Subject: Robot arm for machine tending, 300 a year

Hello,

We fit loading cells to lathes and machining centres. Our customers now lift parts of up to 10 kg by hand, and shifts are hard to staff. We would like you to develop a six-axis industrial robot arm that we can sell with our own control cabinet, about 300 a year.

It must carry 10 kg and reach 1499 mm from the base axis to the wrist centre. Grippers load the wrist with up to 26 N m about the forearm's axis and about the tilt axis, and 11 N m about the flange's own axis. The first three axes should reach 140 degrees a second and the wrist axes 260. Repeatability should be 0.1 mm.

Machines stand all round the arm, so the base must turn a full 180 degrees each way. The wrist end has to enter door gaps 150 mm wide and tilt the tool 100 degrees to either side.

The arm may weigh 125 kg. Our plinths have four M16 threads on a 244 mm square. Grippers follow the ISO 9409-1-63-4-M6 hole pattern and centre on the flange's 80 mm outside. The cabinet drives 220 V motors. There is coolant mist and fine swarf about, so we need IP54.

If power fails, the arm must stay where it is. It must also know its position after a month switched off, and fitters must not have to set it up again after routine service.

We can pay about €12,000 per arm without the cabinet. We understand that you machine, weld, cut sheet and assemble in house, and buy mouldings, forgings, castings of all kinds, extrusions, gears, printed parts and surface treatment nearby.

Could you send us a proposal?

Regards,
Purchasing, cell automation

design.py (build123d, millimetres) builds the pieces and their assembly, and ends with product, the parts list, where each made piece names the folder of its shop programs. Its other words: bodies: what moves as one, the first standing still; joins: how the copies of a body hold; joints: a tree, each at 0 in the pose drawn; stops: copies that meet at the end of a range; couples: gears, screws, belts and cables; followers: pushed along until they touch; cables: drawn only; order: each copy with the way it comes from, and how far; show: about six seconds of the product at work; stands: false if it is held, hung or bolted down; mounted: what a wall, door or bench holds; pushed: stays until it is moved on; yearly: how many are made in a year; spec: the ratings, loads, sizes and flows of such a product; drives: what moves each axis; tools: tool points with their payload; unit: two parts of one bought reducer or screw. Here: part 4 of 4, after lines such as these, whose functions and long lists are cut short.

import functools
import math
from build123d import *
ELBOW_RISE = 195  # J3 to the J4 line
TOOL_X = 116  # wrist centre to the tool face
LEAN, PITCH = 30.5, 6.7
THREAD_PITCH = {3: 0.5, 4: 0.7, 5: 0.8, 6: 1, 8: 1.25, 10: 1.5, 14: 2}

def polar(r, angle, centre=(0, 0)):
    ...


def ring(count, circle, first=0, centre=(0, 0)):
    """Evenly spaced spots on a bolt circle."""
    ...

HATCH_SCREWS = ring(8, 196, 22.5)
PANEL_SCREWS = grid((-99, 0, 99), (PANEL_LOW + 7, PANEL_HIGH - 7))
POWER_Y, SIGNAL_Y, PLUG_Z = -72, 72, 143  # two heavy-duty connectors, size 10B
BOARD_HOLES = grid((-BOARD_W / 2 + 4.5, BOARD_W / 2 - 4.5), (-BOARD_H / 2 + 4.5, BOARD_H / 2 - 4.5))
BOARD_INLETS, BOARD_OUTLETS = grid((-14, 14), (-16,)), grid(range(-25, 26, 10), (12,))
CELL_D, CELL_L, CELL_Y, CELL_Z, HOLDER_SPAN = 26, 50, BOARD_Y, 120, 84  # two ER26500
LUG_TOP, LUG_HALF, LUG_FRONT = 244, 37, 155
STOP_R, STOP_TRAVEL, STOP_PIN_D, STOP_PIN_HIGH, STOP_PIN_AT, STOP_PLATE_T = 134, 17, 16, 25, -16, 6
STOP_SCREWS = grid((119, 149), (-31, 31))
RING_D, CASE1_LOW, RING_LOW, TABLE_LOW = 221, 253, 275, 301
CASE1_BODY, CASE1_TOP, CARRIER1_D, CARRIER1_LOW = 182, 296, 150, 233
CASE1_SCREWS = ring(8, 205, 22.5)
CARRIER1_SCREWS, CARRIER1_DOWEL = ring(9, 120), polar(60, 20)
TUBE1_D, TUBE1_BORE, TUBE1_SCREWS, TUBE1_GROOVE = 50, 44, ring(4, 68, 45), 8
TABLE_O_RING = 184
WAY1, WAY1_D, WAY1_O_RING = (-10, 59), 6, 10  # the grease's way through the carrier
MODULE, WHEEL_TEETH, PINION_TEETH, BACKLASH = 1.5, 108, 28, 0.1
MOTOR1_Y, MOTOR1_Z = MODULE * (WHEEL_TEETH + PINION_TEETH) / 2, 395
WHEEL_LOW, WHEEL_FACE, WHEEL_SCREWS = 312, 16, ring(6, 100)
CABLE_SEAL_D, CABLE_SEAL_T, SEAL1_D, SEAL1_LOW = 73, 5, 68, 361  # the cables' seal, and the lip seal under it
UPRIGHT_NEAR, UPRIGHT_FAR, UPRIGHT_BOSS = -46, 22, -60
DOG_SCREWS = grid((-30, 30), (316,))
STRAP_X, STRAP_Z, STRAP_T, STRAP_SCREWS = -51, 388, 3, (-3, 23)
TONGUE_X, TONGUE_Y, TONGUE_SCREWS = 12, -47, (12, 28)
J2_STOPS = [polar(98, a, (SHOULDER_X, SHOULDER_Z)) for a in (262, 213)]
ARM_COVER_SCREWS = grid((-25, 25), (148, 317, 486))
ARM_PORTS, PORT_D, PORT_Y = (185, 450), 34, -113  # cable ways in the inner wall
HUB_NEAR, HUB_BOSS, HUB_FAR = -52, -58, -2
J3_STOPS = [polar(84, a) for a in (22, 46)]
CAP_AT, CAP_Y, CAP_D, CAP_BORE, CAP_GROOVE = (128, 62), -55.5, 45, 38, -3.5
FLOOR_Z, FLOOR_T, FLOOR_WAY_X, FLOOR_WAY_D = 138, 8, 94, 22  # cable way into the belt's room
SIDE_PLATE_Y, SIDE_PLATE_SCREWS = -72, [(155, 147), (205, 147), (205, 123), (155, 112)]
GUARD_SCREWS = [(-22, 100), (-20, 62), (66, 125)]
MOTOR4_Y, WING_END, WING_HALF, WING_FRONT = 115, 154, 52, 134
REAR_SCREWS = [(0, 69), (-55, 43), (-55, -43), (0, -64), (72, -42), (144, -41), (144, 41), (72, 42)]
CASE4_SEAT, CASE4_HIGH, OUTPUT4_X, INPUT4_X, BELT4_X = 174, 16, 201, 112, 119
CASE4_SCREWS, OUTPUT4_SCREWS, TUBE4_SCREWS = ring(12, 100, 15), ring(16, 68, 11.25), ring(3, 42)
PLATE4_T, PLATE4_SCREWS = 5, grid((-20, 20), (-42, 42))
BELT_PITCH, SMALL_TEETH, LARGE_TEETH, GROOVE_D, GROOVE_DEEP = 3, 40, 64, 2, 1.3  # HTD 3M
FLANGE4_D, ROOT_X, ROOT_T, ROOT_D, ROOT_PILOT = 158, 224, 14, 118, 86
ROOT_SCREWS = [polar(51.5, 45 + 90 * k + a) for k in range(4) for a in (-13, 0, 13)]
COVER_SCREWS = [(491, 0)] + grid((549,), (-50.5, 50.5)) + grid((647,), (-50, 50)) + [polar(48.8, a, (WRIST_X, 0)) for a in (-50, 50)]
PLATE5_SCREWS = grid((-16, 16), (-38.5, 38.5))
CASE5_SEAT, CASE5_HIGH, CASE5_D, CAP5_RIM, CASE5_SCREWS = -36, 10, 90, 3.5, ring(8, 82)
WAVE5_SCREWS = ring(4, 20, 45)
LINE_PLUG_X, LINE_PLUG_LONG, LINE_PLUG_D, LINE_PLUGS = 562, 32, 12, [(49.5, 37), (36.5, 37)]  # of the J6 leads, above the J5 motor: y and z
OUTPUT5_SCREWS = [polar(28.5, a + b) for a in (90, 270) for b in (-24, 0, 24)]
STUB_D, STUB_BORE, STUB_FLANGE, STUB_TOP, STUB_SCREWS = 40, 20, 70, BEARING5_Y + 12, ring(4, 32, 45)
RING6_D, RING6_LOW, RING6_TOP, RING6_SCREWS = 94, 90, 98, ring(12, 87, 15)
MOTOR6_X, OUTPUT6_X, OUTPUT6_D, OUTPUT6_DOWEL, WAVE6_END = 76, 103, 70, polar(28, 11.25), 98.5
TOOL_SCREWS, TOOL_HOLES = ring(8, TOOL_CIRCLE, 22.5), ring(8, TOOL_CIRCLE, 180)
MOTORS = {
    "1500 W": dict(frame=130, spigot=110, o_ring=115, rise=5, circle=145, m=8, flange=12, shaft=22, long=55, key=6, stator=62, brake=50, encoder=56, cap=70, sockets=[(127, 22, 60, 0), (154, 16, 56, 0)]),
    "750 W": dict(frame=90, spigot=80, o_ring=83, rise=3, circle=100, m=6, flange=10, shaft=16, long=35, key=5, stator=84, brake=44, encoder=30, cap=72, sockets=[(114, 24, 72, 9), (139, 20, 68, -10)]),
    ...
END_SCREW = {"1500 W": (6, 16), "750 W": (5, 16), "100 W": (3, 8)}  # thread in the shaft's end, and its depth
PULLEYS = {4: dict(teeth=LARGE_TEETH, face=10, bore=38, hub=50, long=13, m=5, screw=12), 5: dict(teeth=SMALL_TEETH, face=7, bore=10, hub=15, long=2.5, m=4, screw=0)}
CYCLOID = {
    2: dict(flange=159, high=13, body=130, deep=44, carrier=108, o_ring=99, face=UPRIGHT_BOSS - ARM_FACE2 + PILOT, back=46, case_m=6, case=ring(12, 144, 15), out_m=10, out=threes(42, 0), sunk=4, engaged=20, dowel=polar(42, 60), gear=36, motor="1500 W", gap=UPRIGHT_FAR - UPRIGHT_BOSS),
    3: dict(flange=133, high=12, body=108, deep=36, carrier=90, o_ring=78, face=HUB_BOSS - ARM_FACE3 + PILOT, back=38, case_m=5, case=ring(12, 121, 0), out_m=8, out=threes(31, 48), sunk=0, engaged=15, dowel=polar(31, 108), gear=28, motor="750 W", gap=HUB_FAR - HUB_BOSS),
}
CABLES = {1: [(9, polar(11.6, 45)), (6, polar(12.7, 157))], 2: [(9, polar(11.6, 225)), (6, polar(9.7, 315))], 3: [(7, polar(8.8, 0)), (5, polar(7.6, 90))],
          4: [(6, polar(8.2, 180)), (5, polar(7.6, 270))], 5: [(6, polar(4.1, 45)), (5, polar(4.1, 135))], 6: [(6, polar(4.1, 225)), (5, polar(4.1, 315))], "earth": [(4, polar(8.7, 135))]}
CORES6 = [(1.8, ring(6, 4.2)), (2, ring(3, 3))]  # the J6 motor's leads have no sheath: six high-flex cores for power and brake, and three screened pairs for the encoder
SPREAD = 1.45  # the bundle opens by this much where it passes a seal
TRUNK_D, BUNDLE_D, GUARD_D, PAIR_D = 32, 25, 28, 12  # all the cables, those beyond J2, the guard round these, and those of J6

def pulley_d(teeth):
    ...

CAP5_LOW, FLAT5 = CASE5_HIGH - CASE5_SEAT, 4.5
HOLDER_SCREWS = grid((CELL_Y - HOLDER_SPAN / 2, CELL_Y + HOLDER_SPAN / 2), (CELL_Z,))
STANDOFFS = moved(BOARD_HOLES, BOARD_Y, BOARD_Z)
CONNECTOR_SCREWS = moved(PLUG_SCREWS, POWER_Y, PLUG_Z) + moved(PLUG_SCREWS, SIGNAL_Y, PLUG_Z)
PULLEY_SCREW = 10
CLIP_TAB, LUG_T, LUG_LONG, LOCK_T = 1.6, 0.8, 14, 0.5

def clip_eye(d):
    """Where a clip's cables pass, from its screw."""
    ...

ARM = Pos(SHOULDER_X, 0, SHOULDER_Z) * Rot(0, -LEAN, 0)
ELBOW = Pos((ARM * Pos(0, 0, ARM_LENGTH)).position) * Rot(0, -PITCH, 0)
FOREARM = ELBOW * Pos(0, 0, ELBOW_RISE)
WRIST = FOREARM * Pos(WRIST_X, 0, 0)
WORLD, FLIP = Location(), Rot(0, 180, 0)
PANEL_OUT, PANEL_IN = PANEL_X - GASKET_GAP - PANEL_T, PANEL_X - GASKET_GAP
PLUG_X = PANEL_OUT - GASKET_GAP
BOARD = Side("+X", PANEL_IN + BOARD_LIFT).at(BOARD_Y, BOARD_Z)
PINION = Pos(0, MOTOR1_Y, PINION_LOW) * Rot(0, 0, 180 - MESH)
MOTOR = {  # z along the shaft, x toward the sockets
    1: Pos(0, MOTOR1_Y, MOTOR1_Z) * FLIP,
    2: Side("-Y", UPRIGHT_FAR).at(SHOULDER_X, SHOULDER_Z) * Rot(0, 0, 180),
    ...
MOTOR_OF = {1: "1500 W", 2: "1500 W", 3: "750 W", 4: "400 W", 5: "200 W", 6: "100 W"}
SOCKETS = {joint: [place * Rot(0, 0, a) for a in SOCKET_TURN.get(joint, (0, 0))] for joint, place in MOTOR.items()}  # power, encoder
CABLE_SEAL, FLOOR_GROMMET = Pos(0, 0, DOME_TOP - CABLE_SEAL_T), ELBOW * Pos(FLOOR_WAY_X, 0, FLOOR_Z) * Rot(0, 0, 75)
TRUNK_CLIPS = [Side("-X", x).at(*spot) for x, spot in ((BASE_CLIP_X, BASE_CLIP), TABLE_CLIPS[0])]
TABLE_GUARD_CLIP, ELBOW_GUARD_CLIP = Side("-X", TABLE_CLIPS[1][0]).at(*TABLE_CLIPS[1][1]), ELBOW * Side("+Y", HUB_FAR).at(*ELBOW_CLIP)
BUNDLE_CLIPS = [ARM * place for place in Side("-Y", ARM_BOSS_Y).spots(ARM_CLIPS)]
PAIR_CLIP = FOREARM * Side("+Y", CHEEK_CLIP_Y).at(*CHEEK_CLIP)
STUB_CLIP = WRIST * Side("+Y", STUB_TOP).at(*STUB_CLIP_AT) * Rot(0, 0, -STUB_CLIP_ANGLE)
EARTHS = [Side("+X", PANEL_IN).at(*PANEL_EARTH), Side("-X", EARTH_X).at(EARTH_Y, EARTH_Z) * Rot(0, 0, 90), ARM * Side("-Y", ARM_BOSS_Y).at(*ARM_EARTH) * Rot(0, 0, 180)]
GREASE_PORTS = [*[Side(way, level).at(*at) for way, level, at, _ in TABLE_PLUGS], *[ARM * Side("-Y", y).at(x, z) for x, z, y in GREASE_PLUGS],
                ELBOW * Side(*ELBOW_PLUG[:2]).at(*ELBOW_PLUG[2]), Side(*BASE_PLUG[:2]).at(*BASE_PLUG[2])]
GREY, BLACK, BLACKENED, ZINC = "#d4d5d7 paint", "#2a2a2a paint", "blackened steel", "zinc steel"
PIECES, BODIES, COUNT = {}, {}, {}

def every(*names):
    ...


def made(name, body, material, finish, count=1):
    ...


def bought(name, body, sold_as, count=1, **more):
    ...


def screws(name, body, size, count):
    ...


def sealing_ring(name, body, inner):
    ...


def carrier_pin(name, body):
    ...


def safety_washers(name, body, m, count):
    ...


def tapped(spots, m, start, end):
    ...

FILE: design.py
def motor(joint, body, torque, grams, size):
    s = MOTORS[MOTOR_OF[joint]]
    m, depth = END_SCREW.get(MOTOR_OF[joint], (0, 0))
    sold_as = (f"AC servo motor 220 V {MOTOR_OF[joint]}, frame {s['frame']}, {'short ' * (joint > 4)}keyed shaft {s['shaft']} x {s['long']} with oil seal, {torque} N m, "
               f"3000 rpm (5000 at most), 24 V brake, 17-bit absolute encoder{', flying leads of loose high-flex ETFE cores' * (joint == 6)} (J{joint})")
    for part, share in (("stator", 0.52), ("brake", 0.22), ("encoder", 0.06)):
        bought(f"J{joint} motor {part}", body, sold_as, finish=BLACK, material="aluminium", grams=round(grams * share))
    bought(f"J{joint} motor rotor", f"J{joint} rotor", sold_as, finish="steel", material="steel", grams=round(grams * 0.2), threads=tapped([(0, 0)], m, s["long"], s["long"] - depth) if m else [])
    screws(f"J{joint} motor screw", body, size, 4)
    if "o_ring" in s:
        sealing_ring(f"J{joint} motor O-ring", body, s["o_ring"])


def reducer(sold_as, *parts):
    for name, body, grams, threads in parts:
        bought(name, body, sold_as, finish="steel" if "input" in name or "wave" in name else BLACKENED, material="steel", grams=grams, threads=threads)


def bearing(name, sold_as, inner_body, outer_body, grams):
    bought(name + " inner", inner_body, sold_as, finish="steel", material="steel", grams=round(grams * 0.35))
    bought(name + " outer", outer_body, sold_as, finish="steel", material="steel", grams=round(grams * 0.65))


def rubber(name, body, sold_as, grams, count=1, material="rubber NBR"):
    bought(name, body, sold_as, count, finish="black rubber", material=material, grams=grams)


made("Pedestal", "base", "ductile iron", BLACK)
made("Panel gasket", "base", "rubber NBR", "black rubber")
made("Connector panel", "base", "mild steel S235", BLACK)
screws("Panel screw", "base", "M5x12", len(PANEL_SCREWS))
for name, contacts in (("Connector", "9 contacts of 40 A and 12 of 10 A"), ("Signal", "42 contacts of 10 A")):
    for part, count, grams in (("housing", 1, 170), ("hood", 1, 210), ("lever", 2, 20)):
        bought(f"{name} {part}", "base", f"heavy-duty connector size 10B, {contacts}, 250 V + PE, with hood and two levers", count, finish="#c4c6c8 paint", material="aluminium", grams=grams)
rubber("Connector gasket", "base", "flange gasket for a bulkhead housing of size 10B", 3, 2)
screws("Connector screw", "base", "M4x10", len(CONNECTOR_SCREWS))
bought("Standoff", "base", "STANDOFF M3x10", len(STANDOFFS))
made("Battery board", "base", "FR4", "green")
screws("Board screw", "base", "M3x8", len(BOARD_HOLES))
bought("Cell", "base", "primary cell ER26500 3.6 V 8.5 Ah with leads and plug", 2, finish="#1f74c0 plastic", material="steel", grams=53)
made("Battery holder", "base", "steel DC01", ZINC)
made("Battery pad", "base", "foam", "black foam")
safety_washers("Holder lock washer", "base", 4, len(HOLDER_SCREWS))
screws("Holder screw", "base", "M4x6", len(HOLDER_SCREWS))
made("Bottom gasket", "base", "rubber NBR", "black rubber")
made("Bottom plate", "base", "steel DC01", ZINC)
screws("Bottom plate screw", "base", "M4x10", len(HATCH_SCREWS))
made("Stop pin", "stop pin", "steel C45", ZINC)
made("Stop plate", "base", "structural steel S355", BLACK)
screws("Stop plate screw", "base", "M5x16", len(STOP_SCREWS))

reducer("hollow cycloidal reducer of the RV-50C class, 32.54:1, 490 N m, with its own seal round the carrier",
        ("J1 reducer case", "turntable", 6600, []),
        ("J1 reducer carrier", "base", 7200, tapped(CARRIER1_SCREWS, 10, CARRIER1_LOW, CARRIER1_LOW + 24) + tapped(TUBE1_SCREWS, 5, CARRIER1_LOW, CARRIER1_LOW + 10)),
        ("J1 reducer input", "J1 gear", 1200, tapped(WHEEL_SCREWS, 5, WHEEL_LOW, WHEEL_LOW - 12)))
sealing_ring("J1 O-ring", "turntable", CASE1_BODY - 3)
sealing_ring("Table O-ring", "turntable", TABLE_O_RING)
sealing_ring("J1 tube O-ring", "base", TUBE1_D - 3)
sealing_ring("J1 grease O-ring", "base", WAY1_O_RING)
carrier_pin("J1 dowel", "base")
screws("J1 carrier screw", "base", "M10x40", len(CARRIER1_SCREWS))
made("J1 cable tube", "base", "steel C45", BLACKENED)
screws("J1 tube screw", "base", "M5x12", len(TUBE1_SCREWS))
made("J1 ring", "turntable", "aluminium 6061-T6", BLACK)
screws("J1 case screw", "turntable", "M8x65", len(CASE1_SCREWS))
made("Centre gear", "J1 gear", "case-hardening steel 16MnCr5", "steel")
screws("Centre gear screw", "J1 gear", "M5x20", len(WHEEL_SCREWS))
bearing("J1 bearing", "ball bearing 6813, 65 x 85 x 10", "J1 gear", "turntable", 130)
rubber("J1 seal", "turntable", "rotary shaft lip seal 50 x 68 x 8", 25)
made("J1 cable seal", "turntable", "rubber NBR", "black rubber")
made("J1 pinion", "J1 rotor", "case-hardening steel 16MnCr5", "steel")
bought("Pinion set screw", "J1 rotor", "ISO4026 M5x5")
motor(1, "turntable", 4.8, 7400, "M8x25")

made("Turntable", "turntable", "aluminium A356", GREY)
made("Stop dog", "turntable", "structural steel S355", BLACK)
screws("Stop dog screw", "turntable", "M8x25", len(DOG_SCREWS))
made("Long cable strap", "turntable", "structural steel S355", BLACK)
safety_washers("Long strap lock washer", "turntable", 8, len(STRAP_SCREWS))
screws("Long strap screw", "turntable", "M8x16", len(STRAP_SCREWS))
made("Short cable strap", "turntable", "structural steel S355", BLACK)
screws("Short strap screw", "turntable", "M4x10", len(TONGUE_SCREWS))
bought("Lifting eye", "turntable", "lifting eye bolt M8, grade 8, 200 kg in any direction", finish=ZINC, material="steel", grams=50, threads=[{"male": True, "d": 8, "pitch": 1.25, "from": [0, 0, 0], "to": [0, 0, -13]}])
screws("J2 stop screw", "turntable", "M14x20", len(J2_STOPS))

for joint, body, sold_as, grams, sizes, torque, motor_grams in (
        (2, "turntable", "cycloidal reducer of the RV-42N class, through-bolted, 121:1, 412 N m, with its own seal round the carrier", (2700, 3500, 300), ("M6x35", "M6x20", "M10x80", "M8x25"), 4.8, 7400),
        (3, "elbow", "cycloidal reducer of the RV-25N class, through-bolted, 121:1, 245 N m, with its own seal round the carrier", (1650, 2050, 150), ("M5x30", "M5x16", "M8x70", "M6x20"), 2.4, 3400)):
    unit = CYCLOID[joint]
    reducer(sold_as, (f"J{joint} reducer case", body, grams[0], []), (f"J{joint} reducer carrier", "lower arm", grams[1], []), (f"J{joint} reducer input", f"J{joint} rotor", grams[2], []))
    screws(f"J{joint} input screw", f"J{joint} rotor", sizes[0], 1)
    sealing_ring(f"J{joint} O-ring", body, unit["body"] - 3)
    sealing_ring(f"J{joint} carrier O-ring", "lower arm", unit["o_ring"])
    screws(f"J{joint} case screw", body, sizes[1], len(unit["case"]))
    screws(f"J{joint} carrier screw", "lower arm", sizes[2], len(unit["out"]))
    carrier_pin(f"J{joint} dowel", "lower arm")
    motor(joint, body, torque, motor_grams, sizes[3])

made("Lower arm", "lower arm", "aluminium A356", GREY)
made("Arm gasket", "lower arm", "foam", "black foam")
made("Arm cover", "lower arm", "structural steel S355", BLACK)
safety_washers("Arm cover lock washer", "lower arm", 4, len(ARM_COVER_SCREWS))
screws("Arm cover screw", "lower arm", "M4x10", len(ARM_COVER_SCREWS))
rubber("Arm grommet", "lower arm", "slit cable grommet 28 x 34 for a wall of 6", 5, len(ARM_PORTS))

made("Elbow housing", "elbow", "aluminium A356", GREY)
screws("J3 stop screw", "elbow", "M14x20", len(J3_STOPS))
made("Elbow cap", "elbow", "acetal (POM)", "#2a2a2a plastic")
sealing_ring("Cap O-ring", "elbow", CAP_BORE - 3)
rubber("Elbow grommet", "elbow", "slit sealing grommet for two cables of 6 and two of 5, hole 22, wall 8", 5)
made("Side plate", "elbow", "aluminium 5052-H32", BLACK)
screws("Side plate screw", "elbow", "M4x8", len(SIDE_PLATE_SCREWS))
made("Elbow guard", "elbow", "aluminium 5052-H32", BLACK)
screws("Guard screw", "elbow", "M4x8", len(GUARD_SCREWS))
made("Rear gasket", "elbow", "rubber NBR", "black rubber")
made("Rear cover", "elbow", "aluminium 5052-H32", GREY)
screws("Rear cover screw", "elbow", "M4x12", len(REAR_SCREWS))

reducer("hollow strain wave reducer size 25, 50:1, 51 N m, with crossed-roller bearing and two flats on its input shaft",
        ("J4 reducer case", "elbow", 850, []), ("J4 reducer output", "forearm", 650, tapped(OUTPUT4_SCREWS, 4, OUTPUT4_X - CASE4_SEAT, OUTPUT4_X - CASE4_SEAT - 12)), ("J4 wave generator", "J4 input", 450, []))
sealing_ring("J4 O-ring", "elbow", 85)
screws("J4 case screw", "elbow", "M5x25", len(CASE4_SCREWS))
rubber("J4 seal", "elbow", "rotary shaft lip seal 95 x 120 x 8", 55)
made("J4 flange", "forearm", "aluminium 6061-T6", GREY)
screws("J4 output screw", "forearm", "M4x20", len(OUTPUT4_SCREWS))
made("J4 cable tube", "forearm", "aluminium 6061-T6", "aluminium")
screws("J4 tube screw", "forearm", "M3x10", len(TUBE4_SCREWS))
rubber("J4 belt", "elbow", "timing belt HTD 387-3M-9", 10, material="rubber CR")
made("J4 motor plate", "elbow", "aluminium 6061-T6", "aluminium")
bought("J4 plate washer", "elbow", "ISO7089 M5", len(PLATE4_SCREWS))
screws("J4 plate screw", "elbow", "M5x16", len(PLATE4_SCREWS))
motor(4, "elbow", 1.27, 1500, "M4x12")

made("Forearm", "forearm", "aluminium A356", GREY)
bought("Root dowel", "forearm", "ISO2338 5x16")
screws("Root screw", "forearm", "M5x25", len(ROOT_SCREWS))
made("Forearm cover", "forearm", "aluminium A356", GREY, 2)
screws("Near cover screw", "forearm", "M4x12", len(COVER_SCREWS))
screws("Far cover screw", "forearm", "M4x12", len(COVER_SCREWS))

reducer("flat strain wave reducer size 20, 80:1, 28 N m, with crossed-roller bearing", ("J5 reducer case", "forearm", 190, []), ("J5 reducer output", "wrist", 270, []), ("J5 wave generator", "J5 input", 90, []))
screws("J5 output screw", "wrist", "M4x16", len(OUTPUT5_SCREWS))
screws("J5 wave screw", "J5 input", "M3x8", len(WAVE5_SCREWS))
rubber("J5 seal", "forearm", "rotary shaft lip seal 65 x 75 x 5", 8)
made("J5 bearing cap", "forearm", "aluminium 6061-T6", "aluminium")
screws("J5 case screw", "forearm", "M3x20", len(CASE5_SCREWS))
bearing("J5 input bearing", "BEARING 6901", "J5 input", "forearm", 11)  # sealed on both sides: it keeps the reducer's grease from the belt
bearing("J5 pilot bearing", "BEARING 688", "J5 input", "wrist", 4)
made("J5 pulley shaft", "J5 input", "steel C45", BLACKENED)
rubber("J5 belt", "forearm", "timing belt HTD 396-3M-6", 7, material="rubber CR")
made("J5 motor plate", "forearm", "aluminium 6061-T6", "aluminium")
bought("J5 plate washer", "forearm", "ISO7089 M4", len(PLATE5_SCREWS))
screws("J5 plate screw", "forearm", "M4x12", len(PLATE5_SCREWS))
motor(5, "forearm", 0.64, 1100, "M4x12")
for joint, width, grams, size, reach in ((4, 9, 75, "M5x8", PULLEYS[4]["hub"] / 2), (5, 6, 20, "M4x10", pulley_d(SMALL_TEETH) / 2)):
    p = PULLEYS[joint]
    bought(f"J{joint} pulley", f"J{joint} input", f"timing pulley HTD 3M, {p['teeth']} teeth, for a belt of {width}, bore {p['bore']}, tapped for two set screws", finish="aluminium", material="aluminium", grams=grams,
           threads=[{"male": False, "d": p["m"], "pitch": THREAD_PITCH[p["m"]], "from": [*polar(reach, a), p["screw"]], "to": [*polar(p["bore"] / 2, a), p["screw"]]} for a in (0, 90)])
    bought(f"J{joint} pulley set screw", f"J{joint} input", "ISO4026 " + size, 2)
    bought(f"J{joint} motor pulley", f"J{joint} rotor", f"timing pulley HTD 3M, 40 teeth, for a belt of {width}, bore 14 with keyway", finish="aluminium", material="aluminium", grams=35,
           threads=[{"male": False, "d": 4, "pitch": 0.7, "from": [14, 0, PULLEY_SCREW], "to": [9.3, 0, PULLEY_SCREW]}])
    bought(f"J{joint} motor set screw", f"J{joint} rotor", "ISO4026 M4x5")
made("J5 stub", "wrist", "aluminium 6061-T6", "aluminium")
screws("Stub screw", "wrist", "M3x20", len(STUB_SCREWS))
rubber("J5 stub seal", "forearm", "rotary shaft lip seal 40 x 52 x 4", 4)
bearing("J5 stub bearing", "ball bearing 6808-2RS, 40 x 52 x 7", "wrist", "forearm", 33)

made("Wrist body", "wrist", "aluminium A356", GREY)
reducer("strain wave reducer size 20, 80:1, 28 N m, with crossed-roller bearing and motor flange",
        ("J6 reducer case", "wrist", 300, tapped(ring(4, MOTORS["100 W"]["circle"], 45), 3, MOTOR6_X, MOTOR6_X + 6)),
        ("J6 reducer output", "flange", 270, tapped(TOOL_SCREWS, 3, OUTPUT6_X, OUTPUT6_X - 10)), ("J6 wave generator", "J6 rotor", 100, []))
screws("J6 input screw", "J6 rotor", "M3x8", 1)
motor(6, "wrist", 0.32, 600, "M3x10")
# power (three phases, earth, brake pair) and encoder (three pairs, screen) have unlike poles and keys, so that neither fits the other's socket
bought("J6 line plug", "forearm", "keyed in-line plug and socket, 12 across, 6 poles, key A, 250 V 4 A", finish="black plastic", material="PA6", grams=8)
bought("J6 encoder plug", "forearm", "keyed in-line plug and socket, 12 across, 8 poles, key B, 30 V 2 A", finish="black plastic", material="PA6", grams=8)
bought("Plug clip", "forearm", "self-adhesive twin clip for two cables of 12", finish="black plastic", material="PA6", grams=1)
made("J6 ring", "wrist", "aluminium 6061-T6", BLACK)
rubber("J6 seal", "wrist", "rotary shaft lip seal 70 x 80 x 5", 9)
screws("J6 ring screw", "wrist", "M3x20", len(RING6_SCREWS))
made("Tool flange", "flange", "steel C45", BLACKENED)
bought("Flange dowel", "flange", "ISO2338 3x10")
screws("Tool flange screw", "flange", "M3x16", len(TOOL_SCREWS))

bought("Grease plug", 3 * ["turntable"] + 2 * ["lower arm"] + ["elbow", "base"], "socket screw plug M10x1 with sealing coat", len(GREASE_PORTS), finish=ZINC, material="steel", grams=6,
       threads=[{"male": True, "d": 10, "pitch": 1, "from": [0, 0, 0], "to": [0, 0, -8]}])
EARTHED = ["base", "base", "lower arm"]
bought("Earth lug", EARTHED, "ring terminal DIN 46234 4-2.5", len(EARTHS), finish="tin", material="copper", grams=1)
bought("Earth washer", EARTHED, "ISO7089 M4", len(EARTHS))
bought("Earth lock washer", EARTHED, "serrated lock washer DIN 6798 A 4.3", len(EARTHS), finish=ZINC, material="steel", grams=0.1)
screws("Earth screw", EARTHED, "M4x10", len(EARTHS))
for name, bodies, d, band, grams in (("Trunk clip", ["base", "turntable"], TRUNK_D, 12, 14), ("Table guard clip", ["turntable"], GUARD_D, 12, 13), ("Bundle clip", 2 * ["lower arm"], BUNDLE_D, 9, 8),
                                     ("Elbow guard clip", ["elbow"], GUARD_D, 9, 9), ("Cheek clip", ["forearm", "wrist"], PAIR_D, 9, 4)):
    bought(name, bodies, f"rubber-lined cable clip DIN 3016, {d} x {band}", len(bodies), finish=ZINC, material="steel", grams=grams)
screws("Trunk clip screw", ["base", "turntable", "turntable"], "M5x10", 3)
screws("Clip screw", ["lower arm", "lower arm", "elbow", "forearm"], "M4x8", 4)
screws("Stub clip screw", "wrist", "M4x6", 1)


def point(frame, x=0, y=0, z=0):
    return [round(v, 4) for v in (frame * Pos(x, y, z)).position]


def way(frame, x, y, z):
    return [round(v, 6) for v in ((frame * Pos(x, y, z)).position - frame.position).normalized()]


UP, DOWN, NEAR, FAR, FRONT, BACK = [0, 0, 1], [0, 0, -1], [0, -1, 0], [0, 1, 0], [1, 0, 0], [-1, 0, 0]
AHEAD, BEHIND = way(FOREARM, 1, 0, 0), way(FOREARM, -1, 0, 0)
J3_NOW = PITCH - LEAN  # from square to the lower arm


def hinge(name, on, moves, at, axis, span=None):
    return dict(name=name, type="hinge", on=on, moves=moves, at=at, axis=axis, **({"range": span} if span else {}))


def put(names, side=None, travel=0):
    """One step of the assembly: the copies named, all copies of the pieces named, or a group."""
    step = {"put": [copy for name in names.split(", ") for copy in (every(name) if name in COUNT else [name])]}
    return {**step, "from": side, "travel": travel} if side else step


def steer(names, frame, *moves):
    """The same with several straight moves, from the place outward, along a frame's axes."""
    return {**put(names), "path": [[round(v, 3) for v in (frame * Pos(move)).position - frame.position] for move in moves]}


def group(name, *steps):
    return {"group": name, "steps": list(steps)}


def servo_parts(joint):
    return ", ".join(f"J{joint} motor {part}" for part in ("stator", "brake", "encoder", "rotor"))


def earthing(k, side):
    return [put(f"Earth {part}-{k}", side, 90) for part in ("lug", "washer", "lock washer", "screw")]


# The earth screws have serrated lock washers and bear on bare metal; all other screws go in with medium thread locker. The lands of the forearm's covers and of the
# J4 motor's plate, the root's pilot, the stub's face and the flat joints of the J4, J5 and J6 reducers get a bead of flange sealant, which is too thin to draw
# The screws of the battery holder, the long strap and the arm's cover clamp little metal, and have ribbed lock washers as well.
# The diamond pins are pressed in with their lands square to the line from the pilot's axis. The centre gear takes its bearing, and the J4 flange its dowel, while they lie alone on the press.
# The J6 motor's leads go ahead of it into the wrist and out through the stub, and are plugged in above the J5 motor.
ORDER = [
    put("Pedestal"), put("J1 dowel, J1 grease O-ring", UP, 30), put("Stop pin", UP, 30), put("Stop plate", UP, 30), put("Stop plate screw", UP, 20),
    group("J1 wheel", put("Centre gear"), put("J1 bearing inner, J1 bearing outer", UP, 20)),
    group("J1 gearbox", put("J1 reducer case, J1 reducer carrier, J1 reducer input"), put("J1 O-ring", UP, 40), put("@J1 wheel", UP, 20), put("Centre gear screw", UP, 40), put("J1 ring", UP, 80),
          group("J1 tube", put("J1 cable tube"), put("J1 tube O-ring", UP, 150)), put("@J1 tube", DOWN, 160), put("J1 tube screw", DOWN, 20)),
    group("table", put("Turntable"), put("Table O-ring", DOWN, 20), put("@J1 gearbox", DOWN, 100), put("J1 case screw", DOWN, 80), put("J1 seal", UP, 30), put("J1 cable seal", UP, 40),
          put("Stop dog", BACK, 40), put("Stop dog screw", BACK, 30)),
    put("@table", UP, 60), put("J1 carrier screw", DOWN, 50),
    put("Long cable strap, Short cable strap", UP, 40), put("Long strap lock washer", UP, 30), put("Long strap screw, Short strap screw", UP, 30), put("Lifting eye", UP, 20), put("J2 stop screw", NEAR, 30),
    steer("Trunk clip-1", WORLD, (-30, 0, 30), (-220, 0, 0)), put("Trunk clip-2, Table guard clip", BACK, 30), put("Trunk clip screw", BACK, 260), *earthing(2, BACK),
    put("Grease plug-1, Grease plug-3", UP, 40), put("Grease plug-2, Grease plug-7", FAR, 40),
    group("J1 drive", put(servo_parts(1)), put("J1 pinion", DOWN, 60), put("Pinion set screw", way(PINION, 1, 0, 0), 10)),
    put("J1 motor O-ring", UP, 20), put("@J1 drive", UP, 100), put("J1 motor screw", UP, 180),
    group("J2 gearbox", put("J2 reducer case, J2 reducer carrier"), put("J2 O-ring", FAR, 50)),
    put("@J2 gearbox", NEAR, 70), put("J2 case screw", NEAR, 30),
    group("arm", put("Lower arm"), put("J2 dowel, J3 dowel, J2 carrier O-ring, J3 carrier O-ring", FAR, 30), put("Arm grommet", FAR, 20),
          steer("Bundle clip", ARM, (7, -10, 0), (0, -90, 0)), put("Clip screw-1, Clip screw-2", NEAR, 90), *earthing(3, NEAR)),
    put("@arm", NEAR, 50), put("J2 carrier screw", FAR, 130),
    group("J2 drive", put(servo_parts(2)), put("J2 reducer input", NEAR, 60), put("J2 input screw", NEAR, 45)),

    put("J2 motor O-ring", FAR, 20), put("@J2 drive", FAR, 100), put("J2 motor screw", FAR, 180),
    group("J3 gearbox", put("J3 reducer case, J3 reducer carrier"), put("J3 O-ring", FAR, 40)),
    group("J4 gearbox", put("J4 reducer case, J4 reducer output, J4 wave generator"), put("J4 O-ring", BEHIND, 70), put("J4 pulley", BEHIND, 30),
          put("J4 pulley set screw-1", FAR, 15), put("J4 pulley set screw-2", way(FOREARM, 0, 0, 1), 15)),
    group("J4 drive", put(servo_parts(4)), put("J4 motor plate", BEHIND, 40), put("J4 motor screw", AHEAD, 130), put("J4 motor pulley", BEHIND, 30), put("J4 motor set screw", way(MOTOR[4], 1, 0, 0), 45)),
    group("J4 hub", put("J4 flange"), put("Root dowel", AHEAD, 20)),
    group("elbow", put("Elbow housing"), put("@J3 gearbox", NEAR, 60), put("J3 case screw", NEAR, 25), put("J3 stop screw", NEAR, 30), put("Grease plug-6", BEHIND, 20),
          steer("Elbow grommet", ELBOW, (0, 0, 50), (-60, 0, 0)),
          put("@J4 gearbox", AHEAD, 120), put("J4 case screw", AHEAD, 60), put("J4 seal", AHEAD, 20), put("@J4 hub", AHEAD, 30), put("J4 output screw", AHEAD, 45),
          put("J4 cable tube", AHEAD, 130), put("J4 tube screw", AHEAD, 20),
          put("@J4 drive", AHEAD, 120), put("J4 plate washer", AHEAD, 130), put("J4 plate screw", AHEAD, 140), {"put": ["J4 belt-1"], "in_place": "wound"}),
    put("@elbow", FAR, 50), put("J3 carrier screw", FAR, 120),
    group("J3 drive", put(servo_parts(3)), put("J3 reducer input", NEAR, 40), put("J3 input screw", NEAR, 40)),
    put("J3 motor O-ring", FAR, 12), put("@J3 drive", FAR, 160), put("J3 motor screw", FAR, 180), put("Elbow guard clip", FAR, 30), put("Clip screw-3", FAR, 40),
    put("Forearm", AHEAD, 30),
    *[steer(", ".join(every("Root screw")[k:k + 6]), FOREARM, (35, 0, 0), (0, 0, up)) for k, up in ((0, 100), (6, -100))],
    put("J5 seal", NEAR, 30), put("J5 stub seal", FAR, 30), put("Wrist body", AHEAD, 110), put("J5 reducer case, J5 reducer output", NEAR, 40), put("J5 output screw", NEAR, 40),
    group("J5 input", put("J5 bearing cap"), put("J5 input bearing inner, J5 input bearing outer", FAR, 15), put("J5 pulley shaft", FAR, 30), put("J5 wave generator", FAR, 20), put("J5 wave screw", FAR, 20),
          put("J5 pilot bearing inner, J5 pilot bearing outer", FAR, 15), put("J5 pulley", NEAR, 20), put("J5 pulley set screw-1", AHEAD, 20), put("J5 pulley set screw-2", way(FOREARM, 0, 0, -1), 20)),
    put("@J5 input", NEAR, 30), put("J5 case screw", NEAR, 30),
    group("stub", put("J5 stub"), put("J5 stub bearing inner, J5 stub bearing outer", NEAR, 25)),
    put("@stub", FAR, 40), put("Stub screw", FAR, 40), put("Cheek clip", FAR, 30), put("Clip screw-4, Stub clip screw", FAR, 30),
    group("J5 drive", put(servo_parts(5)), put("J5 motor plate", NEAR, 35), put("J5 motor screw", FAR, 110), put("J5 motor pulley", NEAR, 30), put("J5 motor set screw", BEHIND, 45)),
    put("@J5 drive", NEAR, 130), put("J5 plate washer", NEAR, 30), put("J5 plate screw", NEAR, 40), {"put": ["J5 belt-1"], "in_place": "wound"},
    group("J6 drive", put("J6 reducer case, J6 reducer output, J6 wave generator"), put(servo_parts(6), BEHIND, 30), put("J6 motor screw", BEHIND, 110), put("J6 input screw", AHEAD, 20)),
    put("@J6 drive", AHEAD, 120), group("plugs", put("Plug clip"), put("J6 line plug, J6 encoder plug", BEHIND, 30)), steer("@plugs", FOREARM, (0, 0, -0.5), (0, 45, 0)),
    group("seal ring", put("J6 ring"), put("J6 seal", AHEAD, 15)),
    group("flange", put("Tool flange"), put("Flange dowel", BEHIND, 15)),
    put("@seal ring", AHEAD, 25), put("J6 ring screw", AHEAD, 30), put("@flange", AHEAD, 20), put("Tool flange screw", AHEAD, 30),
    group("panel", put("Connector panel"), put("Standoff", BACK, 15), put("Connector gasket", BACK, 15), put("Connector housing, Connector hood, Connector lever", BACK, 30),
          put("Signal housing, Signal hood, Signal lever", BACK, 30), put("Connector screw", BACK, 20), *earthing(1, FRONT),
          put("Battery board", FRONT, 20), put("Board screw", FRONT, 15), put("Cell", FRONT, 40),
          group("holder", put("Battery holder"), put("Battery pad", BACK, 35)), put("@holder", FRONT, 40), put("Holder lock washer", FRONT, 40), put("Holder screw", FRONT, 40)),
    put("Panel gasket", BACK, 20), put("@panel", BACK, 50), put("Panel screw", BACK, 20),
    put("Bottom gasket", DOWN, 20), put("Bottom plate", DOWN, 20), put("Bottom plate screw", DOWN, 20),
    put("Arm gasket", NEAR, 30), put("Arm cover", NEAR, 30), put("Arm cover lock washer", NEAR, 20), put("Arm cover screw", NEAR, 20), put("Grease plug-4, Grease plug-5", NEAR, 40),
    put("Rear gasket", BEHIND, 20), put("Rear cover", BEHIND, 20), put("Rear cover screw", BEHIND, 20),
    group("cap", put("Elbow cap"), put("Cap O-ring", FAR, 15)),
    put("@cap", NEAR, 20), put("Side plate", NEAR, 20), put("Side plate screw", NEAR, 20), put("Elbow guard", AHEAD, 20), put("Guard screw", AHEAD, 20),
    put("Forearm cover-1", NEAR, 30), put("Near cover screw", NEAR, 30), put("Forearm cover-2", FAR, 30), put("Far cover screw", FAR, 30),
]

# Supply rails, all from the cabinet through the two base connectors; its breakers and drives fuse them:
#   motor phases, 220 V from six servo drives, through the power connector: J1 and J2 8 A (24 A peak) on 1.5 mm2 and J3 4.5 A (14) on 1.0 take the nine 40 A contacts;
#     J4 2.7 A (8) on 0.5, J5 1.6 A (5) and J6 1 A (3) on 0.34 take nine of the 10 A contacts; each in its power cable, with thin-walled ETFE cores
#   brakes, 24 V 3.2 A from the cabinet's brake output, one pair in each power cable; the pairs cross behind the panel to 12 contacts of the signal connector.
#     The brakes close when the output is off
#   encoders, 5 V 0.9 A and one RS-485 pair each, in the encoder cables, on 24 contacts of the signal connector and their screens on 6, to the drives' feedback inputs
#   encoder backup, 3.6 V 0.4 mA from the two cells through the battery board's fuses and diodes; the third pair of each encoder cable leaves its sheath
#     before the connector and plugs into the board
#   earth, from the power connector's PE screws: a wire each to panel, pedestal and lower arm, and a core in each power cable to the motor and the link that carries it
# The stop buttons are on cabinet and pendant: their two channels cut the drives' torque and the brake output.
# Clips hold both ends of the lengths that flex at J1, J2, J3 and J5; the twist of J4 lies between the elbow's grommet and the cheek's clip or the J5 motor's plugs.
# The loops at J2 and J3 run in a guard hose, which keeps them in one bow, fills the arm's grommets and is shrunk onto the bundle at its ends
# At J5 the loose cores of J6's two leads wind and unwind in a flat coil round the stub, and a bow behind it takes up the rest. The loop in the pedestal lets the panel be drawn out.
# The four cables of the wrist still need line plugs behind the rear cover, so that the J4 belt can be changed
def through_clip(body, place, d, heading):
    return body, place * clip_eye(d), (0, 0, 0), (0, heading, 0)


def through_seal(body, place, *levels):
    return [(body, place, (0, 0, z), (0, 0, 1), SPREAD) for z in levels]


INSERT = PLUG_X + 18
FROM_PLUG = [[("base", WORLD, (INSERT, POWER_Y, PLUG_Z), (1, 0, 0)), ("base", WORLD, (-48, -64, 104), (0.15, 0.2, -1)), ("base", WORLD, (-28, -4, 44), (0.45, 1, -0.1))],
             [("base", WORLD, (INSERT, SIGNAL_Y, PLUG_Z), (1, 0, 0)), ("base", WORLD, (-50, 68, 104), (0.15, -0.1, -1)), ("base", WORLD, (-12, 54, 48), (1, -0.3, -0.3))]]
TRUNK = [("base", WORLD, (42, 32, 44), (1, -0.3, 0.15)), through_clip("base", TRUNK_CLIPS[0], TRUNK_D, -1), ("base", WORLD, (0, 0, CARRIER1_LOW - 8), (0, 0, 1)),
         ("base", WORLD, (0, 0, TABLE_LOW), (0, 0, 1)), *through_seal("turntable", CABLE_SEAL, -1, CABLE_SEAL_T + 1), through_clip("turntable", TRUNK_CLIPS[1], TRUNK_D, -1)]
LOOP2 = [through_clip("turntable", TABLE_GUARD_CLIP, GUARD_D, -1), ("turntable", WORLD, (6, -13, 590), (-1, -0.05, 0.55)), ("turntable", WORLD, (-112, -16, 656), (-0.7, -0.05, 0.7)),
         ("turntable", WORLD, (-128, -28, 748), (0.6, -0.1, 0.8)), ("turntable", WORLD, (-46, -44, 760), (0.7, -0.1, -0.7)), ("lower arm", ARM, (-18, -52, 246), (0.1, -0.2, -1)),
         ("lower arm", ARM, (0, PORT_Y + 6, ARM_PORTS[0]), (0, -1, 0)), ("lower arm", ARM, (0, PORT_Y - 10, ARM_PORTS[0]), (0, -1, 0))]
TO_ARM = [*LOOP2, ("lower arm", ARM, (-6, -154, ARM_PORTS[0] + 38), (-0.1, 0, 1)), through_clip("lower arm", BUNDLE_CLIPS[0], BUNDLE_D, 1)]
LOOP3 = [("lower arm", ARM, (0, PORT_Y - 10, ARM_PORTS[1]), (0, 1, 0)), ("lower arm", ARM, (0, PORT_Y + 6, ARM_PORTS[1]), (0, 1, 0)), ("lower arm", ARM, (-16, -52, ARM_PORTS[1] - 19), (-0.65, 1, -0.9)),
         ("lower arm", ARM, (-77, 23, ARM_PORTS[1] - 50), (-1, 0.95, 0.35)), ("lower arm", ARM, (-140, 57, ARM_PORTS[1] + 88), (0.25, -0.35, 1)), through_clip("elbow", ELBOW_GUARD_CLIP, GUARD_D, -1)]
TO_ELBOW = [through_clip("lower arm", BUNDLE_CLIPS[1], BUNDLE_D, 1), ("lower arm", ARM, (-6, -154, ARM_PORTS[1] - 38), (0.1, 0, 1)), *LOOP3, ("elbow", ELBOW, (-42, 26, 58), (1, 0.2, 0.35))]
TO_FOREARM = [("elbow", ELBOW, (14, 28, 70), (1, 0, 0.3)), ("elbow", ELBOW, (68, 23, 91), (1, -0.25, 0.3)), *through_seal("elbow", FLOOR_GROMMET, -FLOOR_T - 3, 2),
              ("elbow", ELBOW, (85, 0, ELBOW_RISE - 24), (0, 0, 1)),
              ("forearm", FOREARM, (INPUT4_X - 3, 0, 0), (1, 0, 0)), ("forearm", FOREARM, (ROOT_X + 5, 0, 0), (1, 0, 0)), ("forearm", FOREARM, (450, 8, 0), (1, 0, 0))]
# the bow and the coil at J5, from the cheek's clip to the stub's: x and z from the wrist centre, and the heading
COIL = [(-84, -18, 270), (-65, -37, 0), (-46, -18, 90), (-35, 17, 58), (0, 37, 0), (36, 0, 270), (1, -36, 180), (-15, -22, 92)]


def bundled(route, offset=(0, 0)):
    """A route's points for the cable that lies at this offset in the bundle; in a seal the bundle is spread, and lies square to the seal's axes."""
    across, through = Vector(0.1, 0.1, -1), []
    for body, frame, at, heading, *seal in route:
        along, spread = Vector(*way(frame, *heading)), seal[0] if seal else 1
        across = Vector(*way(frame, 1, 0, 0)) if seal else (across - along * across.dot(along)).normalized()
        place = Vector(*point(frame, *at)) + (across * offset[0] + along.cross(across) * offset[1]) * spread
        through.append([body, [round(v, 2) for v in place], list(along)])
    return through


def flying_lead(k):
    """The J6 motor's power lead (0) or encoder lead (1), from its line plug to the motor."""
    behind, d, reach, _ = MOTORS["100 W"]["sockets"][k]
    lift = (2.6, -3)[k]  # the two lie one above the other
    clipped = lambda body, place: (body, place * clip_eye(PAIR_D), (0, 0, lift), (0, 1, 0))
    coil = [("forearm", WRIST, (x, STUB_TOP + 8 + lift, z), (math.cos(math.radians(a)), 0, math.sin(math.radians(a)))) for x, z, a in COIL]
    inward = [[("wrist", WRIST, (0, 38, 2.5), (0.1, -1, 0)), ("wrist", WRIST, (-3.5, 25, 3.5), (-0.6, -1, 0.3)), ("wrist", WRIST, (-9.5, 13.5, 16), (0.2, -0.7, 1)),
               ("wrist", SOCKETS[6][0], (reach - 3, -2, -behind - d / 2 + 0.5), (0.1, 0.6, 1))],
              [("wrist", WRIST, (2, 35, -3), (0.1, -1, 0)), ("wrist", WRIST, (-3, 22, -5), (-1, -0.9, -0.5)), ("wrist", WRIST, (-8.5, 13, -14), (0, -1, -1)),
               ("wrist", SOCKETS[6][1], (reach - 3.5, d / 2, -behind), (0.4, -1, 0))]][k]
    return [("forearm", FOREARM, (LINE_PLUG_X + LINE_PLUG_LONG, *LINE_PLUGS[k]), (1, 0, 0)), clipped("forearm", PAIR_CLIP), *coil, clipped("wrist", STUB_CLIP), *inward]


def harness():
    cable = lambda d, through, finish="black rubber": dict(d=d, finish=finish, through=through)
    for joint, body in ((1, "turntable"), (2, "turntable"), (3, "elbow"), (4, "elbow"), (5, "forearm"), (6, "wrist")):
        for k, (behind, d, reach, across) in enumerate(MOTORS[MOTOR_OF[joint]]["sockets"]):
            size, offset = CABLES[joint][k]
            last = {1: [("turntable", WORLD, (-40, 13, 514 + 20 * k), (-1, 0.2, 0.05)), ("turntable", WORLD, (-104 - 4 * k, 60, MOTOR1_Z + behind), (0, 1, 0))],
                    2: [("turntable", WORLD, (-24, 6, 496 + 12 * k), (-1, 0.25, 0.05)), ("turntable", WORLD, (-84 - 4 * k, 100, 492 + 8 * k), (0, 1, -0.05)),
                        ("turntable", WORLD, (0, 176 + 8 * k, 520), (1, 0, 0.35))],
                    3: [("elbow", ELBOW, (10, 70 + 24 * k, 62), (1, 0.9, 0)), ("elbow", ELBOW, (54, behind - 6, 48), (0.6, 0.4, -0.7))],
                    4: [("elbow", ELBOW, (26, 76, 84 + 8 * k), (0.6, 1, 0.4)), ("elbow", ELBOW, (110, MOTOR4_Y - across, 128 + 4 * k), (1, 0, 0.2))],
                    5: [],
                    6: [("forearm", FOREARM, (515, 27 - 9 * k, 14 + 8 * k), (1, 0.55, 0.5))]}[joint]
            shared = TRUNK + (TO_ARM + TO_ELBOW) * (joint > 2) + TO_FOREARM * (joint > 4)
            ends = {3: (body, MOTOR[3], (reach - 10, across + d / 2, -behind), (0, -1, 0)), 4: (body, MOTOR[4], (reach - 8, across, d / 2 - behind), (0, 0, -1)),
                    6: ("forearm", FOREARM, (LINE_PLUG_X, *LINE_PLUGS[k]), (1, 0, 0))}
            end = ends.get(joint, (body, SOCKETS[joint][k], (reach - 0.5, 0, -behind), (-1, 0, 0)))
            yield cable(size, bundled(FROM_PLUG[k], offset) + bundled(shared, offset) + bundled(last + [end]))
    for k, (size, offsets) in enumerate(CORES6):
        for offset in offsets:
            yield cable(size, bundled(flying_lead(k), offset))
    for loop in (LOOP2, LOOP3):
        yield cable(GUARD_D, bundled(loop), "black plastic")
    yield cable(7, bundled([("base", WORLD, (INSERT, POWER_Y, PLUG_Z + 24), (1, 0, 0)), ("base", WORLD, (-58, 0, PLUG_Z + 24), (0, 1, 0)), ("base", WORLD, (INSERT, SIGNAL_Y, PLUG_Z + 24), (-1, 0, 0))]))  # brake pairs
    for u, v in BOARD_INLETS:
        yield cable(2, bundled([("base", WORLD, (PANEL_IN + CELL_D, CELL_Y + u, CELL_Z + CELL_L / 2 - 3), (1, 0, 0)), ("base", BOARD, (u, v - 10, 31), (0, 1, 0)), ("base", BOARD, (u, v, 8), (0, 0, -1))]), "red plastic")
    for k, (u, v) in enumerate(BOARD_OUTLETS):
        sheath = bundled([("base", WORLD, (INSERT + 2.5, SIGNAL_Y, PLUG_Z), (1, 0, 0))], CABLES[k + 1][1][1])[0]
        yield cable(2, bundled([("base", BOARD, (u, v, 8), (0, 0, 1)), ("base", WORLD, (-80, 44, 186 - 2.5 * k), (-0.1, 1, -0.7))]) + [[*sheath[:2], [-0.3, 0.3, -1]]], "red plastic")
    lugs = [[(body, place, (0, LUG_LONG, 2.3), (0, -1, 0))] for body, place in zip(EARTHED, EARTHS)]
    for z, over, heading, lug in ((PLUG_Z + 29, (-97, -50, 184), (-0.6, 0.7, 0.3), lugs[0]), (PLUG_Z - 27, (-95, -74, 104), (-0.6, 0, -1), lugs[1])):
        yield cable(3, bundled([("base", WORLD, (INSERT, POWER_Y + 6, z), (1, 0, 0)), ("base", WORLD, over, heading)] + lug), "green plastic")
    size, offset = CABLES["earth"][0]
    yield cable(size, bundled(FROM_PLUG[0], offset) + bundled(TRUNK + TO_ARM, offset) + bundled(lugs[2]), "green plastic")


product = {
    "name": "Six-axis industrial robot arm, 10 kg, 1499 mm",
    "yearly": 300,
    "pieces": PIECES,
    "bodies": BODIES,
    "joins": [[a, b, "press"] for a, b in (
        ("J1 dowel-1", "Pedestal-1"), ("J2 dowel-1", "Lower arm-1"), ("J3 dowel-1", "Lower arm-1"), ("Root dowel-1", "J4 flange-1"), ("Flange dowel-1", "Tool flange-1"),
        ("J1 seal-1", "Turntable-1"), ("J1 cable seal-1", "Turntable-1"), ("J4 seal-1", "Elbow housing-1"), ("J5 seal-1", "Forearm-1"), ("J5 stub seal-1", "Forearm-1"),
        ("J6 seal-1", "J6 ring-1"), ("Cap O-ring-1", "Elbow housing-1"),
        ("J1 bearing inner-1", "Centre gear-1"), ("J5 input bearing inner-1", "J5 pulley shaft-1"), ("J5 input bearing outer-1", "J5 bearing cap-1"),
        ("J5 pilot bearing inner-1", "J5 pulley shaft-1"), ("J5 stub bearing inner-1", "J5 stub-1"),
        *[(s, "Connector panel-1") for s in every("Standoff")])]
    + [[g, "Lower arm-1", "snap"] for g in every("Arm grommet")] + [["Elbow grommet-1", "Elbow housing-1", "snap"], ["Battery pad-1", "Battery holder-1", "glue"]]
    + [["Plug clip-1", "Forearm-1", "glue"]] + [[plug, "Plug clip-1", "clamp"] for plug in every("J6 line plug", "J6 encoder plug")],
    "joints": [
        hinge("J1", "base", "turntable", [0, 0, TABLE_LOW], UP, [-180, 180]),
        hinge("J2", "turntable", "lower arm", point(ARM, y=UPRIGHT_BOSS), FAR, [LEAN - 90, LEAN + 145]),
        hinge("J3", "lower arm", "elbow", point(ELBOW, y=HUB_BOSS), NEAR, [round(-75 - J3_NOW, 1), round(180 - J3_NOW, 1)]),
        hinge("J4", "elbow", "forearm", point(FOREARM, CASE4_SEAT), AHEAD, [-170, 170]),
        hinge("J5", "forearm", "wrist", point(WRIST), FAR, [-115, 115]),
        hinge("J6", "wrist", "flange", point(WRIST, RING6_LOW), AHEAD, [-360, 360]),
        hinge("J1 gear", "turntable", "J1 gear", [0, 0, WHEEL_LOW], UP),
        hinge("J1 rotor", "turntable", "J1 rotor", point(MOTOR[1]), UP),
        hinge("J2 rotor", "turntable", "J2 rotor", point(MOTOR[2]), FAR),
        hinge("J3 rotor", "elbow", "J3 rotor", point(MOTOR[3]), NEAR),
        hinge("J4 input", "elbow", "J4 input", point(FOREARM, CASE4_SEAT), AHEAD),
        hinge("J4 rotor", "elbow", "J4 rotor", point(MOTOR[4]), AHEAD),
        hinge("J5 input", "forearm", "J5 input", point(WRIST, y=-CAP5_LOW), FAR),
        hinge("J5 rotor", "forearm", "J5 rotor", point(MOTOR[5]), FAR),
        hinge("J6 rotor", "wrist", "J6 rotor", point(MOTOR[6]), AHEAD),
        # near each end of J1 the dog takes the pin along its track, which gives the axis its full turn
        dict(name="J1 stop", type="slide", on="base", moves="stop pin", at=[STOP_R, STOP_PIN_AT, LUG_TOP], axis=FAR, range=[-STOP_TRAVEL - STOP_PIN_AT, STOP_TRAVEL - STOP_PIN_AT]),
    ],
    "stops": [{"joint": "J1 stop", "at": s * STOP_TRAVEL - STOP_PIN_AT, "between": ["Stop pin-1", "Pedestal-1"]} for s in (-1, 1)],
    "followers": [{"joint": "J1 stop", "between": ["Stop pin-1", "Stop dog-1"], "pushed": True}],
    "couples": [
        {"follows": "J1 gear", "drive": "J1", "ratio": -32.54, "between": ["J1 reducer input-1", "J1 reducer carrier-1"], "unit": True},
        {"follows": "J1 rotor", "drive": "J1 gear", "ratio": -WHEEL_TEETH / PINION_TEETH, "between": ["J1 pinion-1", "Centre gear-1"]},
        {"follows": "J2 rotor", "drive": "J2", "ratio": 121, "between": ["J2 reducer input-1", "J2 reducer carrier-1"], "unit": True},
        {"follows": "J3 rotor", "drive": "J3", "ratio": -121, "between": ["J3 reducer input-1", "J3 reducer carrier-1"], "unit": True},
        {"follows": "J4 input", "drive": "J4", "ratio": -50, "between": ["J4 wave generator-1", "J4 reducer output-1"], "unit": True},
        {"follows": "J4 rotor", "drive": "J4 input", "between": ["J4 motor pulley-1", "J4 pulley-1"], "belt": "J4 belt-1"},
        {"follows": "J5 input", "drive": "J5", "ratio": -80, "between": ["J5 wave generator-1", "J5 reducer output-1"], "unit": True},
        {"follows": "J5 rotor", "drive": "J5 input", "between": ["J5 motor pulley-1", "J5 pulley-1"], "belt": "J5 belt-1"},
        {"follows": "J6 rotor", "drive": "J6", "ratio": -80, "between": ["J6 wave generator-1", "J6 reducer output-1"], "unit": True},
    ],
    # rated and peak: the motor's torque through the gearing at 65 to 80%, or the reducer's rating where that is less
    # With the rated load the controller holds J3 to 10 rad/s2, which keeps the moment on the J4 bearing under 225 N m, and the load's acceleration to 1 g, which J5's peak allows
    "drives": [dict(joint=f"J{j}", by=[f"J{j} motor stator-1", f"J{j} motor rotor-1"], rated=rated, peak=peak, speed=speed, brake=True)
               for j, rated, peak, speed in ((1, 460, 1200, 165), (2, 412, 1029, 155), (3, 230, 610, 200), (4, 51, 127, 290), (5, 28, 57, 310), (6, 17, 50, 310))],
    "tools": [{"on": "Tool flange-1", "at": point(WRIST, TOOL_X), "payload_kg": 10}],
    "cables": list(harness()),
    "order": ORDER,
    "show": [
        {"move": {"J1": -50, "J2": 65, "J3": 20, "J5": 52}, "seconds": 1.3},
        {"move": {"J2": 30, "J3": 25, "J5": 60, "J6": 180}, "seconds": 0.9},
        {"move": {"J1": 70, "J4": 90, "J5": -60, "J6": -180}, "seconds": 1.5},
        {"move": {"J2": 70, "J3": 30, "J4": 0, "J5": 57, "J6": 0}, "seconds": 1.2},
        {"move": {"J1": 0, "J2": 0, "J3": 0, "J5": 0}, "seconds": 1.3},
    ],
    "stands": False,
    "mounted": ["Pedestal-1"],
    "spec": {"grams": 125000, "ip": 54, "volts": 220, "mates": [["Tool flange-1", "PCD 63"], ["Pedestal-1", "holes 244"]],
             "loads": [{"joint": joint, "newton_metres": moment} for joint, moment in (("J4", 26), ("J5", 26), ("J6", 11))]},
}
